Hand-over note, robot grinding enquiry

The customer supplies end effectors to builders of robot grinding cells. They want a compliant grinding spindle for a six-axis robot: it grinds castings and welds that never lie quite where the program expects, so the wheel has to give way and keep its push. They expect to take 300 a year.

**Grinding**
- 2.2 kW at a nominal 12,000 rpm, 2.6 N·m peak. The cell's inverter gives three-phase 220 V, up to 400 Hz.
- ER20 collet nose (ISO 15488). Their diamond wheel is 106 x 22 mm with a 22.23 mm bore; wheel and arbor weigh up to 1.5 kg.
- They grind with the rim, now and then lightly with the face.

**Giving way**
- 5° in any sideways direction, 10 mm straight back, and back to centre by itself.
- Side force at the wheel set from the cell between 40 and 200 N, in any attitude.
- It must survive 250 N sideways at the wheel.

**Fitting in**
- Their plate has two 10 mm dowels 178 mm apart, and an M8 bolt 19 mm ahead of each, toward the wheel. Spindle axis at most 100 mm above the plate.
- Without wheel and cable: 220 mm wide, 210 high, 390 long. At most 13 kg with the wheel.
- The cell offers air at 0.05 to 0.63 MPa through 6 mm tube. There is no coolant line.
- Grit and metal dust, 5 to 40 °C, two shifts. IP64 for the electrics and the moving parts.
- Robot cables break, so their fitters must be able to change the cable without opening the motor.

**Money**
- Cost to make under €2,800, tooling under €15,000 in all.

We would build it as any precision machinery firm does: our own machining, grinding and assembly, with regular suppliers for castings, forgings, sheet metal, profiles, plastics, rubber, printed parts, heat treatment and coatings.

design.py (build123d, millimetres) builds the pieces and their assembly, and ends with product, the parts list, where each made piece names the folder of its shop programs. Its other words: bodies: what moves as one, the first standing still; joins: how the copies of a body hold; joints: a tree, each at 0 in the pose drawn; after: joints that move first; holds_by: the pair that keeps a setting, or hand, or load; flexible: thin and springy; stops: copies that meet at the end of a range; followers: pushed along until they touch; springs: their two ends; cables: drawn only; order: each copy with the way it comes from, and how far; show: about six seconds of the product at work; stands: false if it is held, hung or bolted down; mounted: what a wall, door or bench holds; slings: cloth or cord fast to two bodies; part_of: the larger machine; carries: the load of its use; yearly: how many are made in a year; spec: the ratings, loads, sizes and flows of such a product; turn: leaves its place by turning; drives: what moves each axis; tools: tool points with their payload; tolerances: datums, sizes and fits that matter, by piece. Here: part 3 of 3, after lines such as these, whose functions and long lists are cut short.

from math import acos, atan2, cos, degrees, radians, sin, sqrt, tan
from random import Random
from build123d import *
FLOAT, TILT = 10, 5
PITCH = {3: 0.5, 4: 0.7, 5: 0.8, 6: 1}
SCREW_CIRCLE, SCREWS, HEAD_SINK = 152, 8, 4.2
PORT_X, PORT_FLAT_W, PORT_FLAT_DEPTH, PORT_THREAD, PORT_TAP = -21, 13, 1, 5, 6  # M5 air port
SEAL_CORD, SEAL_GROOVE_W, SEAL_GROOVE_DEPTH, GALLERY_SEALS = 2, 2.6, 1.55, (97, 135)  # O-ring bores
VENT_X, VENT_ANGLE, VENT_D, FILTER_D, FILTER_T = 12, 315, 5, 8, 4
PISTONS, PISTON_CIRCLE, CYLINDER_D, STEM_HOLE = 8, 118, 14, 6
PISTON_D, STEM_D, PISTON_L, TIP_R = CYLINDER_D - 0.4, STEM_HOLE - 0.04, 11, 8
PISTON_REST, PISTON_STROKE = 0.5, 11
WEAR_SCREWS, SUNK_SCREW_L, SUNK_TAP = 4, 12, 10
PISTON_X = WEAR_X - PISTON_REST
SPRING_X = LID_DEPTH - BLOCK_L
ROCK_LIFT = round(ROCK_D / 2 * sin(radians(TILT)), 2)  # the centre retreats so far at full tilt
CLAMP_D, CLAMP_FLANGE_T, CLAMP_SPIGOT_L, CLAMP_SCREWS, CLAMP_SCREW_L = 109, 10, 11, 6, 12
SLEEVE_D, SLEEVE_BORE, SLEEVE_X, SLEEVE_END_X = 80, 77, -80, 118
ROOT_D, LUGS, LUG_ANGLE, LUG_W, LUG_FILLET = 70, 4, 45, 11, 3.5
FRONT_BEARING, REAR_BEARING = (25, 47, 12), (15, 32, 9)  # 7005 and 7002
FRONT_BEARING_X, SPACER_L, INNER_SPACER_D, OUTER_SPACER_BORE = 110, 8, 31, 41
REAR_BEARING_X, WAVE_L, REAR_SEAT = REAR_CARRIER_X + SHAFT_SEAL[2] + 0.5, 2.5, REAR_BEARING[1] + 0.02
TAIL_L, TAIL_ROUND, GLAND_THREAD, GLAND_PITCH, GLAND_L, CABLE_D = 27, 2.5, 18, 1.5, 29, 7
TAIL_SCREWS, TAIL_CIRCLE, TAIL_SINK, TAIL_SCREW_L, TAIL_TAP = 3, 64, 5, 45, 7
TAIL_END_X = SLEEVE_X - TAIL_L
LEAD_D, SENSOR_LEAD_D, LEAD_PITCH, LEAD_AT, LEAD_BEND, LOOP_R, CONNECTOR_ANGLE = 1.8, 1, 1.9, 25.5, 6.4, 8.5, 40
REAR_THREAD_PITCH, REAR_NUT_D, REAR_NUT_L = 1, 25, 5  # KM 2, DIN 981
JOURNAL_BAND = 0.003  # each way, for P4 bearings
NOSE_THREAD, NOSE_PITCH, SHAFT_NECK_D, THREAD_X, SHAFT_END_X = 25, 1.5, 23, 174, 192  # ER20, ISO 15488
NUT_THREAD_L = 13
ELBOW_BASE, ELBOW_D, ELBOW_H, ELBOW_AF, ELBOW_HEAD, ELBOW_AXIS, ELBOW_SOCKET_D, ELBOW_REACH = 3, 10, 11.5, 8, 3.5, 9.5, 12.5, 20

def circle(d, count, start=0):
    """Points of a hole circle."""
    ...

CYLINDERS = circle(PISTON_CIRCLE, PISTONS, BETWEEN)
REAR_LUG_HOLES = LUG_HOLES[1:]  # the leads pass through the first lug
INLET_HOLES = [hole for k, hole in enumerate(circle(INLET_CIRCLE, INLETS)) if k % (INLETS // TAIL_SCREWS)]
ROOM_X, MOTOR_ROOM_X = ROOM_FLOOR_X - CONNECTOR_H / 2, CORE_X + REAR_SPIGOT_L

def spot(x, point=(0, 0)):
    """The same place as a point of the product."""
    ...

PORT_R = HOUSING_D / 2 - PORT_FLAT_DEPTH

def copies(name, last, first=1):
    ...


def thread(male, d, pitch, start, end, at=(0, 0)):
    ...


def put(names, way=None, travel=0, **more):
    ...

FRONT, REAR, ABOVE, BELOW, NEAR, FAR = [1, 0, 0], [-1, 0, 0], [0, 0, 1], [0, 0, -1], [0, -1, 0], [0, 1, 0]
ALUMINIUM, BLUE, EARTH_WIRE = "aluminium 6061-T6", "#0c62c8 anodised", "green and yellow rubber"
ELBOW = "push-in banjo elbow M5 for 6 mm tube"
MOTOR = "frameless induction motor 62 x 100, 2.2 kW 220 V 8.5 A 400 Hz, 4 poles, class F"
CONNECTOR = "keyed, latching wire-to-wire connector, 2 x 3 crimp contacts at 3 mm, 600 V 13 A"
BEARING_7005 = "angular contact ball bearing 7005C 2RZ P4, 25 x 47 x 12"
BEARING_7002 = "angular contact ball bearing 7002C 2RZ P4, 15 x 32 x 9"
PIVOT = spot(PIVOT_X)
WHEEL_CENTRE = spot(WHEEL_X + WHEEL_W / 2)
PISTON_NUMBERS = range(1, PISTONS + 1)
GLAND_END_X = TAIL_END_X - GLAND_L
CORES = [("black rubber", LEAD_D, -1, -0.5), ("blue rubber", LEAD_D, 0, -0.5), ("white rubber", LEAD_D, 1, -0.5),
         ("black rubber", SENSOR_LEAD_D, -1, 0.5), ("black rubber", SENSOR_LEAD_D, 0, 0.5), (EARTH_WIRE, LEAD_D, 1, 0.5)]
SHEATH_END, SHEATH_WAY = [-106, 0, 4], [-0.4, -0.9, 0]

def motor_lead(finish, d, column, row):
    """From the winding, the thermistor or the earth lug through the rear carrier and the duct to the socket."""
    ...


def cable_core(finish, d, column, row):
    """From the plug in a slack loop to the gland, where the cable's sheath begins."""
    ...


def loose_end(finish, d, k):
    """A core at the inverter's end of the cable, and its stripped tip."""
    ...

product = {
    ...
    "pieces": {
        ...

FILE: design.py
        "Inner gallery seal": {"bought": f"ORING {GALLERY_SEALS[0]}x{SEAL_CORD}", "material": "rubber NBR"},
        "Outer gallery seal": {"bought": f"ORING {GALLERY_SEALS[1]}x{SEAL_CORD}", "material": "rubber NBR"},
        "Vent filter": {"bought": "sintered bronze filter disc 8 x 4", "material": "sintered bronze", "finish": "bronze", "grams": 1.2},
        "Elbow bolt": {"bought": ELBOW, "material": "brass C360", "finish": "chrome", "grams": 5, "threads": [thread(True, PORT_THREAD, PITCH[PORT_THREAD], 0, -4)]},
        "Elbow body": {"bought": ELBOW, "material": "PBT-GF30", "finish": "#d6d2c8 plastic", "grams": 2.5},
        "Elbow ring": {"bought": ELBOW, "material": "brass C360", "finish": "chrome", "grams": 0.7},
        "Neck garter": {"bought": "garter spring 86 x 1.5", "material": "stainless spring steel 301", "finish": "stainless steel", "grams": 2, "flexible": True},
        "Stator": {"bought": MOTOR, "material": "electrical steel M270-35A", "finish": "blackened steel", "grams": 1180},
        "Winding": {"bought": MOTOR, "material": "copper", "finish": "copper", "grams": 480},
        "Rotor": {"bought": MOTOR, "material": "electrical steel M270-35A", "finish": "steel", "grams": 390},
        "Front bearing outer": {"bought": BEARING_7005, "material": "bearing steel 100Cr6", "finish": "steel", "grams": 38},
        "Front bearing inner": {"bought": BEARING_7005, "material": "bearing steel 100Cr6", "finish": "steel", "grams": 38},
        "Rear bearing outer": {"bought": BEARING_7002, "material": "bearing steel 100Cr6", "finish": "steel", "grams": 15},
        "Rear bearing inner": {"bought": BEARING_7002, "material": "bearing steel 100Cr6", "finish": "steel", "grams": 15},
        "Wave spring": {"bought": "wave spring for a 32 mm bearing bore, free 4, 120 N at 2.5", "material": "spring steel", "finish": "steel", "grams": 1.5},
        "Rear locknut": {"bought": "locknut KM 2, M15x1, 25 x 5", "material": "steel C45", "finish": "blackened steel", "grams": 10,
                         "threads": [thread(False, REAR_BEARING[0], REAR_THREAD_PITCH, 0, -REAR_NUT_L)]},
        "Fan": {"bought": "balanced radial impeller 58 mm, bore 12", "material": ALUMINIUM, "finish": "aluminium", "grams": 19},
        "Cable gland": {"bought": "cable gland M18x1.5 for 5 to 10 mm, IP68", "material": "PA6", "finish": "black plastic", "grams": 10, "threads": [thread(True, GLAND_THREAD, GLAND_PITCH, 0, -8)]},
        "Thermistor": {"bought": "PTC thermistor 150 C, thermal protector for motor windings, DIN 44081, 2.5 kV", "material": "PET", "finish": "white plastic", "grams": 0.2},
        "Motor socket": {"bought": CONNECTOR, "material": "PA6-GF30 V0", "finish": "black plastic", "grams": 1.8},
        "Cable plug": {"bought": CONNECTOR, "material": "PA6-GF30 V0", "finish": "black plastic", "grams": 1.5},
        "Earth lug": {"bought": "angled ring terminal M4, 1 mm2", "material": "copper", "finish": "tin", "grams": 0.7},
        "Collet": {"bought": "spring collet ER20, 10 mm, ISO 15488", "material": "spring steel", "finish": "steel", "grams": 38},
        "Collet nut": {"bought": "collet nut ER20 A, M25x1.5", "material": "alloy steel 42CrMo4", "finish": "steel", "grams": 60, "threads": [thread(False, NOSE_THREAD, NOSE_PITCH, 0, NUT_THREAD_L)]},
        "Diamond wheel": {"bought": "vacuum-brazed diamond grinding wheel 106 x 22 x 22.23, grit on rim and front face, 80 m/s", "material": "steel C45", "finish": "#cf9428 paint", "grams": 1000},
        "Hot sign": {"bought": "hot-surface sign ISO 7010 W017, side 20, self-adhesive polyester foil for 150 C", "material": "PET", "finish": "#f2c200 plastic", "grams": 0.05},
    },
    "bodies": {
        "housing": ["Foot-1", "Cylinder block-1", "Front ring-1"],
        "gimbal": ["Gimbal ring-1", *copies("Guide pin", 2), *copies("Pivot pin", 2)],
        "spindle": [
            "Floating ring-1", *copies("Pivot bush", 2), "Clamp seat-1", "Tightening ring-1", *copies("Floating ring screw", CLAMP_SCREWS), *copies("Clamp screw", CLAMP_SCREWS),
            "Sleeve-1", "Sleeve pin-1", "Stator housing-1", "Stator-1", "Winding-1", "Thermistor-1", "Front carrier-1", *copies("Front carrier screw", LUGS), *copies("Front bearing outer", 2),
            "Outer spacer-1", "Nose cap-1", "Rear carrier-1", *copies("Rear carrier screw", len(REAR_LUG_HOLES)), "Wave spring-1", *copies("Rear bearing outer", 2), "Shaft seal-1",
            "Earth lug-1", "Earth washer-1", "Earth screw-1", "Terminal box-1", "Box seal-1", "Motor socket-1", "Cable plug-1",
            "Tail cap-1", *copies("Tail cap screw", TAIL_SCREWS), "Cable gland-1", "Front boot-1", "Rear boot-1", *copies("Neck garter", 3), *copies("Hot sign", 2)],
        "shaft": [
            "Shaft-1", "Rotor-1", *copies("Balance ring", 2), *copies("Front bearing inner", 2), "Inner spacer-1", "Front locknut-1", *copies("Rear bearing inner", 2), "Rear slinger-1", "Rear locknut-1", "Fan-1",
            "Collet-1", "Collet nut-1", "Arbor-1", "Diamond wheel-1", "Wheel nut-1"],
        **{f"piston {k}": [f"Piston-{k}", f"Piston seal-{k}", f"Piston guide ring-{k}"] for k in PISTON_NUMBERS},
    },
    "joins": [
        ["Seat ring-1", "Front ring-1", "glue"], ["Vent filter-1", "Front ring-1", "press"],
        *[[liner, "Front ring-1", "glue"] for liner in copies("Groove liner", 4)],
        *[[dowel, "Cylinder block-1", "press"] for dowel in copies("Dowel", 3)],  # m6 in H7, drawn at 5
        *[[garter, "Front boot-1", "clamp"] for garter in copies("Neck garter", 2)], ["Neck garter-3", "Rear boot-1", "clamp"],
        *[[boot, "Sleeve-1", "press"] for boot in ("Front boot-1", "Rear boot-1")],  # the necks are stretched on
        *[[pin, "Gimbal ring-1", "press"] for pin in copies("Guide pin", 2) + copies("Pivot pin", 2)],
        *[[bush, "Floating ring-1", "press"] for bush in copies("Pivot bush", 2)],
        ["Tightening ring-1", "Sleeve-1", "press"],  # a cone clamp: it slides on loose, and its six screws close it with 5 kN of hold
        ["Collet-1", "Arbor-1", "press"],  # a collet: it takes the shank loose, and the nut closes it in the taper
        ["Sleeve-1", "Stator housing-1", "press"],  # shrunk on at 200 C, with both front ends flush on a plate; it tightens as the motor warms
        ["Sleeve pin-1", "Stator housing-1", "press"],  # m6 in H7, drawn at 3
        ["Stator-1", "Stator housing-1", "press"], *[[part, "Shaft-1", "press"] for part in ("Rotor-1", *copies("Balance ring", 2))],  # shrunk on hot
        ["Shaft seal-1", "Rear carrier-1", "press"], ["Fan-1", "Shaft-1", "press"], ["Motor socket-1", "Terminal box-1", "snap"],
        ["Thermistor-1", "Winding-1", "glue"],  # in the impregnating resin
        *[[sign, "Sleeve-1", "glue"] for sign in copies("Hot sign", 2)],
        ["Terminal box-1", "Rear carrier-1", "glue"],  # its nozzle is bedded in silicone sealant, which both carriers' faces also get
        # Medium threadlocker, which both locknuts and all screws but the earth screw also get
        ["Nose cap-1", "Front carrier-1", "glue"],
    ],
    # Air holds the floating ring on its seat with 100 to 815 N. A side load of 30 to 243 N at the wheel rocks it on its rim,
    # so the centre retreats as the spindle tilts; at full tilt the boots add 7 N. Without air the springs alone do not carry the nose, and it droops.
    # Tilt and retreat share the pistons' one stroke, and only the seat centres the spindle: it goes straight back under a flat or central end load,
    # which the motor can grind against at about 0.05 MPa; an end load off the axis tilts it as well.
    # Grooves, pins, seat, piston tips and cylinders are greased at assembly with lithium grease with PTFE, NLGI 2.
    # Seat and wear ring stop the tilt at 5 degrees in every direction; pitch and yaw are listed each with that whole range
    "joints": [
        {"name": "float", "type": "turn-slide", "on": "housing", "moves": "gimbal", "at": PIVOT, "axis": REAR, "about": FAR,
         "range": {"slide": [0, FLOAT], "turn": [-TILT, TILT]}, "after": {"float.slide": ROCK_LIFT}, "holds_by": "load"},
        {"name": "yaw", "type": "hinge", "on": "gimbal", "moves": "spindle", "at": PIVOT, "axis": ABOVE, "range": [-TILT, TILT], "after": {"float.slide": ROCK_LIFT}, "holds_by": "load"},
        {"name": "spin", "type": "hinge", "on": "spindle", "moves": "shaft", "at": spot(FRONT_BEARING_X + FRONT_BEARING[2]), "axis": FRONT},
        *[{"name": f"stroke {k}", "type": "slide", "on": "housing", "moves": f"piston {k}", "at": spot(PISTON_X - PISTON_L / 2, p), "axis": REAR, "range": [-PISTON_REST, PISTON_STROKE]}
          for k, p in zip(PISTON_NUMBERS, CYLINDERS)],
    ],
    "stops": [
        {"joint": "float.slide", "at": 0, "between": ["Floating ring-1", "Seat ring-1"]},
        {"joint": "float.slide", "at": FLOAT, "between": ["Floating ring-1", "Wear ring-1"]},
    ],

    "followers": [{"joint": f"stroke {k}", "between": [f"Piston-{k}", "Floating ring-1"], "toward": -1} for k in PISTON_NUMBERS],
    "springs": [{"copy": f"Piston spring-{k}", "from": ["housing", spot(SPRING_X, p)], "to": [f"piston {k}", spot(PISTON_X - PISTON_L, p)]} for k, p in zip(PISTON_NUMBERS, CYLINDERS)],
    # Each boot is fast to the housing at its rim and to the sleeve at its neck; it is listed with the spindle's body
    "slings": [["Front boot-1", "housing", "spindle"], ["Rear boot-1", "housing", "spindle"]],
    "drives": [{"joint": "spin", "by": ["Stator-1", "Rotor-1"], "rated": 1.75, "peak": 2.6, "speed": 12000 * 6, "brake": False}],  # 12,000 rpm; the peak is estimated
    "tools": [{"on": "Arbor-1", "at": WHEEL_CENTRE, "payload_kg": 1.5}],  # estimated: wheel and arbor
    "carries": [{"on": ["Diamond wheel-1"], "newtons": 250, "way": ABOVE}],
    # Supply: one rail, 3 x 220 V, 0 to 400 Hz, 8.5 A (13 A peak), from the inverter in the cell's cabinet, by a cable of 4 x 1 + 2 x 0.25 mm2.
    # Motor: inverter U, V, W -> gland -> plug and socket in the terminal box -> duct -> winding.
    # Thermistor: the inverter's PTC input (2.5 V) -> the thin pair, by the same way -> rear winding head. It stops the drive at 150 C.
    # Earth: the fourth core, by the same way -> lug on the rear carrier inside the motor room; the carrier is screwed to all the metal round the live parts.
    # Fuse, overload trip and stop button act at the inverter. The tool has no brake, encoder or board.
    # Cooling: at 12,000 rpm the fan drives 8 l/s along the fins, and the body sheds 5.7 W/K; the 390 W lost at 2.2 kW warm it by 70 K.
    # At half speed it sheds half of that, and the thermistor limits the duty.
    # Air: 0.05 to 0.63 MPa from the cell's regulator -> elbow -> feed hole -> gallery -> eight cylinders.
    "cables": [
        {"d": CABLE_D, "finish": "black rubber", "through": [
            ["spindle", spot(ROOM_X - LEAD_BEND), REAR], ["spindle", spot(GLAND_END_X + 2), REAR], ["spindle", [-156, 22, 79], [0, 0.8, -0.6]],
            ["housing", [-130, 40, 48], [0.8, 0.1, -0.6]], ["housing", [-102, 58, 20], [0, 0.85, -0.5]], ["housing", [-135, 76, 5], REAR], ["housing", [-175, 71, 4], [-1, -0.25, 0]],
            ["housing", [-211, 34, 4], NEAR], ["housing", [-181, -15, 4], [0.8, -0.6, 0]], ["housing", [-140, -29, 4], FRONT], ["housing", [-82, -26, 4], FRONT],
            ["housing", [-56, 0, 4], FAR], ["housing", [-82, 26, 4], REAR], ["housing", SHEATH_END, SHEATH_WAY]]},
        *[part for k, (finish, d, *_) in enumerate(CORES) for part in loose_end(finish, d, k)],
        *[lead(*wire) for wire in CORES for lead in (cable_core, motor_lead)],
    ],
    "order": [
        {"group": "block", "steps": [
            put("Cylinder block-1"), put(copies("Dowel", 2), BELOW, 15), put("Dowel-3", FRONT, 15),
            put("Wear ring-1", FRONT, 15), put(copies("Wear ring screw", WEAR_SCREWS), FRONT, 20),
            *[step for k in PISTON_NUMBERS for step in (
                {"group": f"piston {k}", "steps": [put(f"Piston-{k}"), put(f"Piston seal-{k}", FRONT, 30), put(f"Piston guide ring-{k}", REAR, 30)]}, put(f"@piston {k}", REAR, 60))],
            put(copies("Piston spring", PISTONS), REAR, 35), put(["Inner gallery seal-1", "Outer gallery seal-1"], REAR, 10),
            put("Rear cover-1", REAR, 20), put(copies("Cover screw", 2 * SCREWS, SCREWS + 1), REAR, 20),
            put("Foot-1", BELOW, 30), put(copies("Foot screw", 4), BELOW, 25),
            put(["Elbow bolt-1", "Elbow body-1", "Elbow ring-1"], ABOVE, 15)]},
        {"group": "spindle", "steps": [
            {"group": "stator", "steps": [put(["Stator-1", "Winding-1"]), put("Thermistor-1", REAR, 15)]},
            put("Stator housing-1"), put("@stator", FRONT, 170), put("Sleeve-1", REAR, 210),
            # The sleeve goes on without its hole. Once the pair is cold, the pin's hole is drilled and reamed through both at one go
            put("Sleeve pin-1", [0, round(cos(radians(LUG_ANGLE)), 4), round(sin(radians(LUG_ANGLE)), 4)], 15),
            # With rotor and rings on, the rotor is skimmed true, and the shaft is balanced in the two rings to G1 at 12,000 rpm; neither step is listed
            {"group": "shaft", "steps": [
                put("Shaft-1"), put("Balance ring-1", REAR, 190), put("Rotor-1", REAR, 190), put("Balance ring-2", REAR, 75), put("Front carrier-1", FRONT, 100),
                put(["Front bearing outer-1", "Front bearing inner-1"], FRONT, 95), put(["Outer spacer-1", "Inner spacer-1"], FRONT, 85),
                put(["Front bearing outer-2", "Front bearing inner-2"], FRONT, 75), put("Nose cap-1", FRONT, 60), put("Front locknut-1", FRONT, 60)]},
            put("@shaft", FRONT, 215), put(copies("Front carrier screw", LUGS), FRONT, 50),
            {"group": "rear carrier", "steps": [put("Rear carrier-1"), put("Earth lug-1", FRONT, 20), put("Earth washer-1", FRONT, 20), put("Earth screw-1", FRONT, 20)]},
            put("@rear carrier", REAR, 60), put(copies("Rear carrier screw", len(REAR_LUG_HOLES)), REAR, 45), put("Wave spring-1", REAR, 55),
            put(["Rear bearing outer-1", "Rear bearing inner-1"], REAR, 50), put(["Rear bearing outer-2", "Rear bearing inner-2"], REAR, 45),
            put("Shaft seal-1", REAR, 35), put("Rear slinger-1", REAR, 35), put("Rear locknut-1", REAR, 35), put("Fan-1", REAR, 25),
            # The leads are drawn through carrier and duct as these go on; their crimped contacts then click into the socket
            put("Terminal box-1", REAR, 35), put("Box seal-1", REAR, 10), put(["Motor socket-1", "Cable plug-1"], REAR, 20),
            {"group": "tail", "steps": [put("Tail cap-1"), put("Cable gland-1", REAR, 20)]}, put("@tail", REAR, 35), put(copies("Tail cap screw", TAIL_SCREWS), REAR, 55),
            {"group": "gimbal", "steps": [
                put("Floating ring-1"), put("Pivot bush-1", ABOVE, 15), put("Pivot bush-2", BELOW, 15),
                put("Clamp seat-1", FRONT, 25), put(copies("Floating ring screw", CLAMP_SCREWS), REAR, 30),
                put("Gimbal ring-1", REAR, 25), put("Pivot pin-1", ABOVE, 25), put("Pivot pin-2", BELOW, 25), put("Guide pin-1", FAR, 15), put("Guide pin-2", NEAR, 15)]},
            put("@gimbal", FRONT, 190), put("Tightening ring-1", FRONT, 190), put(copies("Clamp screw", CLAMP_SCREWS), FRONT, 25)]},
        # The spindle is lowered nose first into the open front ring, with its four pins in sight, until it stands on the seat; the block closes over it
        {"group": "front ring", "steps": [
            put("Front ring-1"), put("Seat ring-1", REAR, 45), put(copies("Groove liner", 4), REAR, 40),
            put("Vent filter-1", [0, round(cos(radians(VENT_ANGLE)), 4), round(sin(radians(VENT_ANGLE)), 4)], 12)]},
        put("@front ring"), put("@spindle", REAR, 200), put("@block", REAR, 160), put(copies("Housing screw", SCREWS), FRONT, 60),
        put("Front boot-1", FRONT, 160), put("Front cover-1", FRONT, 160), put(copies("Cover screw", SCREWS), FRONT, 25), put(copies("Neck garter", 2), FRONT, 130),
        put("Rear boot-1", REAR, 110), put("Boot ring-1", REAR, 110), put(copies("Boot ring screw", SCREWS), REAR, 20), put("Neck garter-3", REAR, 110),
        put(copies("Hot sign", 2), ABOVE, 15),
        put("Collet-1", FRONT, 35), put("Collet nut-1", FRONT, 30),
        {"group": "tool", "steps": [put("Arbor-1"), put("Diamond wheel-1", FRONT, 30), put("Wheel nut-1", FRONT, 25)]},
        put("@tool", FRONT, 45),
    ],
    "show": [
        {"move": {"spin": 720 * (k + 1), "float.slide": back, "float.turn": round(pitch, 2), "yaw": round(yaw, 2)}, "seconds": 0.55, "steady": True}
        for k, (back, pitch, yaw) in enumerate([(FLOAT, 0, 0), (0, 0, 0), *[(ROCK_LIFT, *tilt) for tilt in circle(2 * TILT, 8)], (0, 0, 0)])
    ],
    "tolerances": {
        "Shaft": {"features": [{"at": [bore / 2, 0, x + width / 2], "size": [-JOURNAL_BAND, JOURNAL_BAND]}
                               for (bore, _, width), x in ((FRONT_BEARING, FRONT_BEARING_X), (REAR_BEARING, REAR_BEARING_X))]},
        "together": [["Sleeve", "Stator housing"]],
    },
    "spec": {
        "grams": 9000 + 1400,
        "volts": 220, "watts": 2200, "ip": 64,  # terminal box, motor room (lip seal behind, greased labyrinth in front) and float housing; the cooling air passes outside them
        "loads": [{"on": "Diamond wheel-1", "newtons": 250, "way": FAR, "at": WHEEL_CENTRE}, {"joint": "spin", "newton_metres": 2.6}, {"in": "Cylinder block-1", "bar": 6.3}],
        "flows": [
            {"of": "air", "bar": 6.3, "in": spot(PORT_X - ELBOW_REACH, (0, PORT_R + ELBOW_AXIS)), "out": spot(SPRING_X + 5, CYLINDERS[5]), "bore": 2},
            {"of": "air", "bar": 0.005, "in": spot(TAIL_END_X + 2, INLET_HOLES[0]), "out": spot(SLEEVE_END_X - 2, ((ROOT_D + SLEEVE_BORE) / 4, 0)), "bore": 3}],
        "mates": [["Shaft-1", "M25x1.5"], ["Cylinder block-1", "M5"]],
    },
}
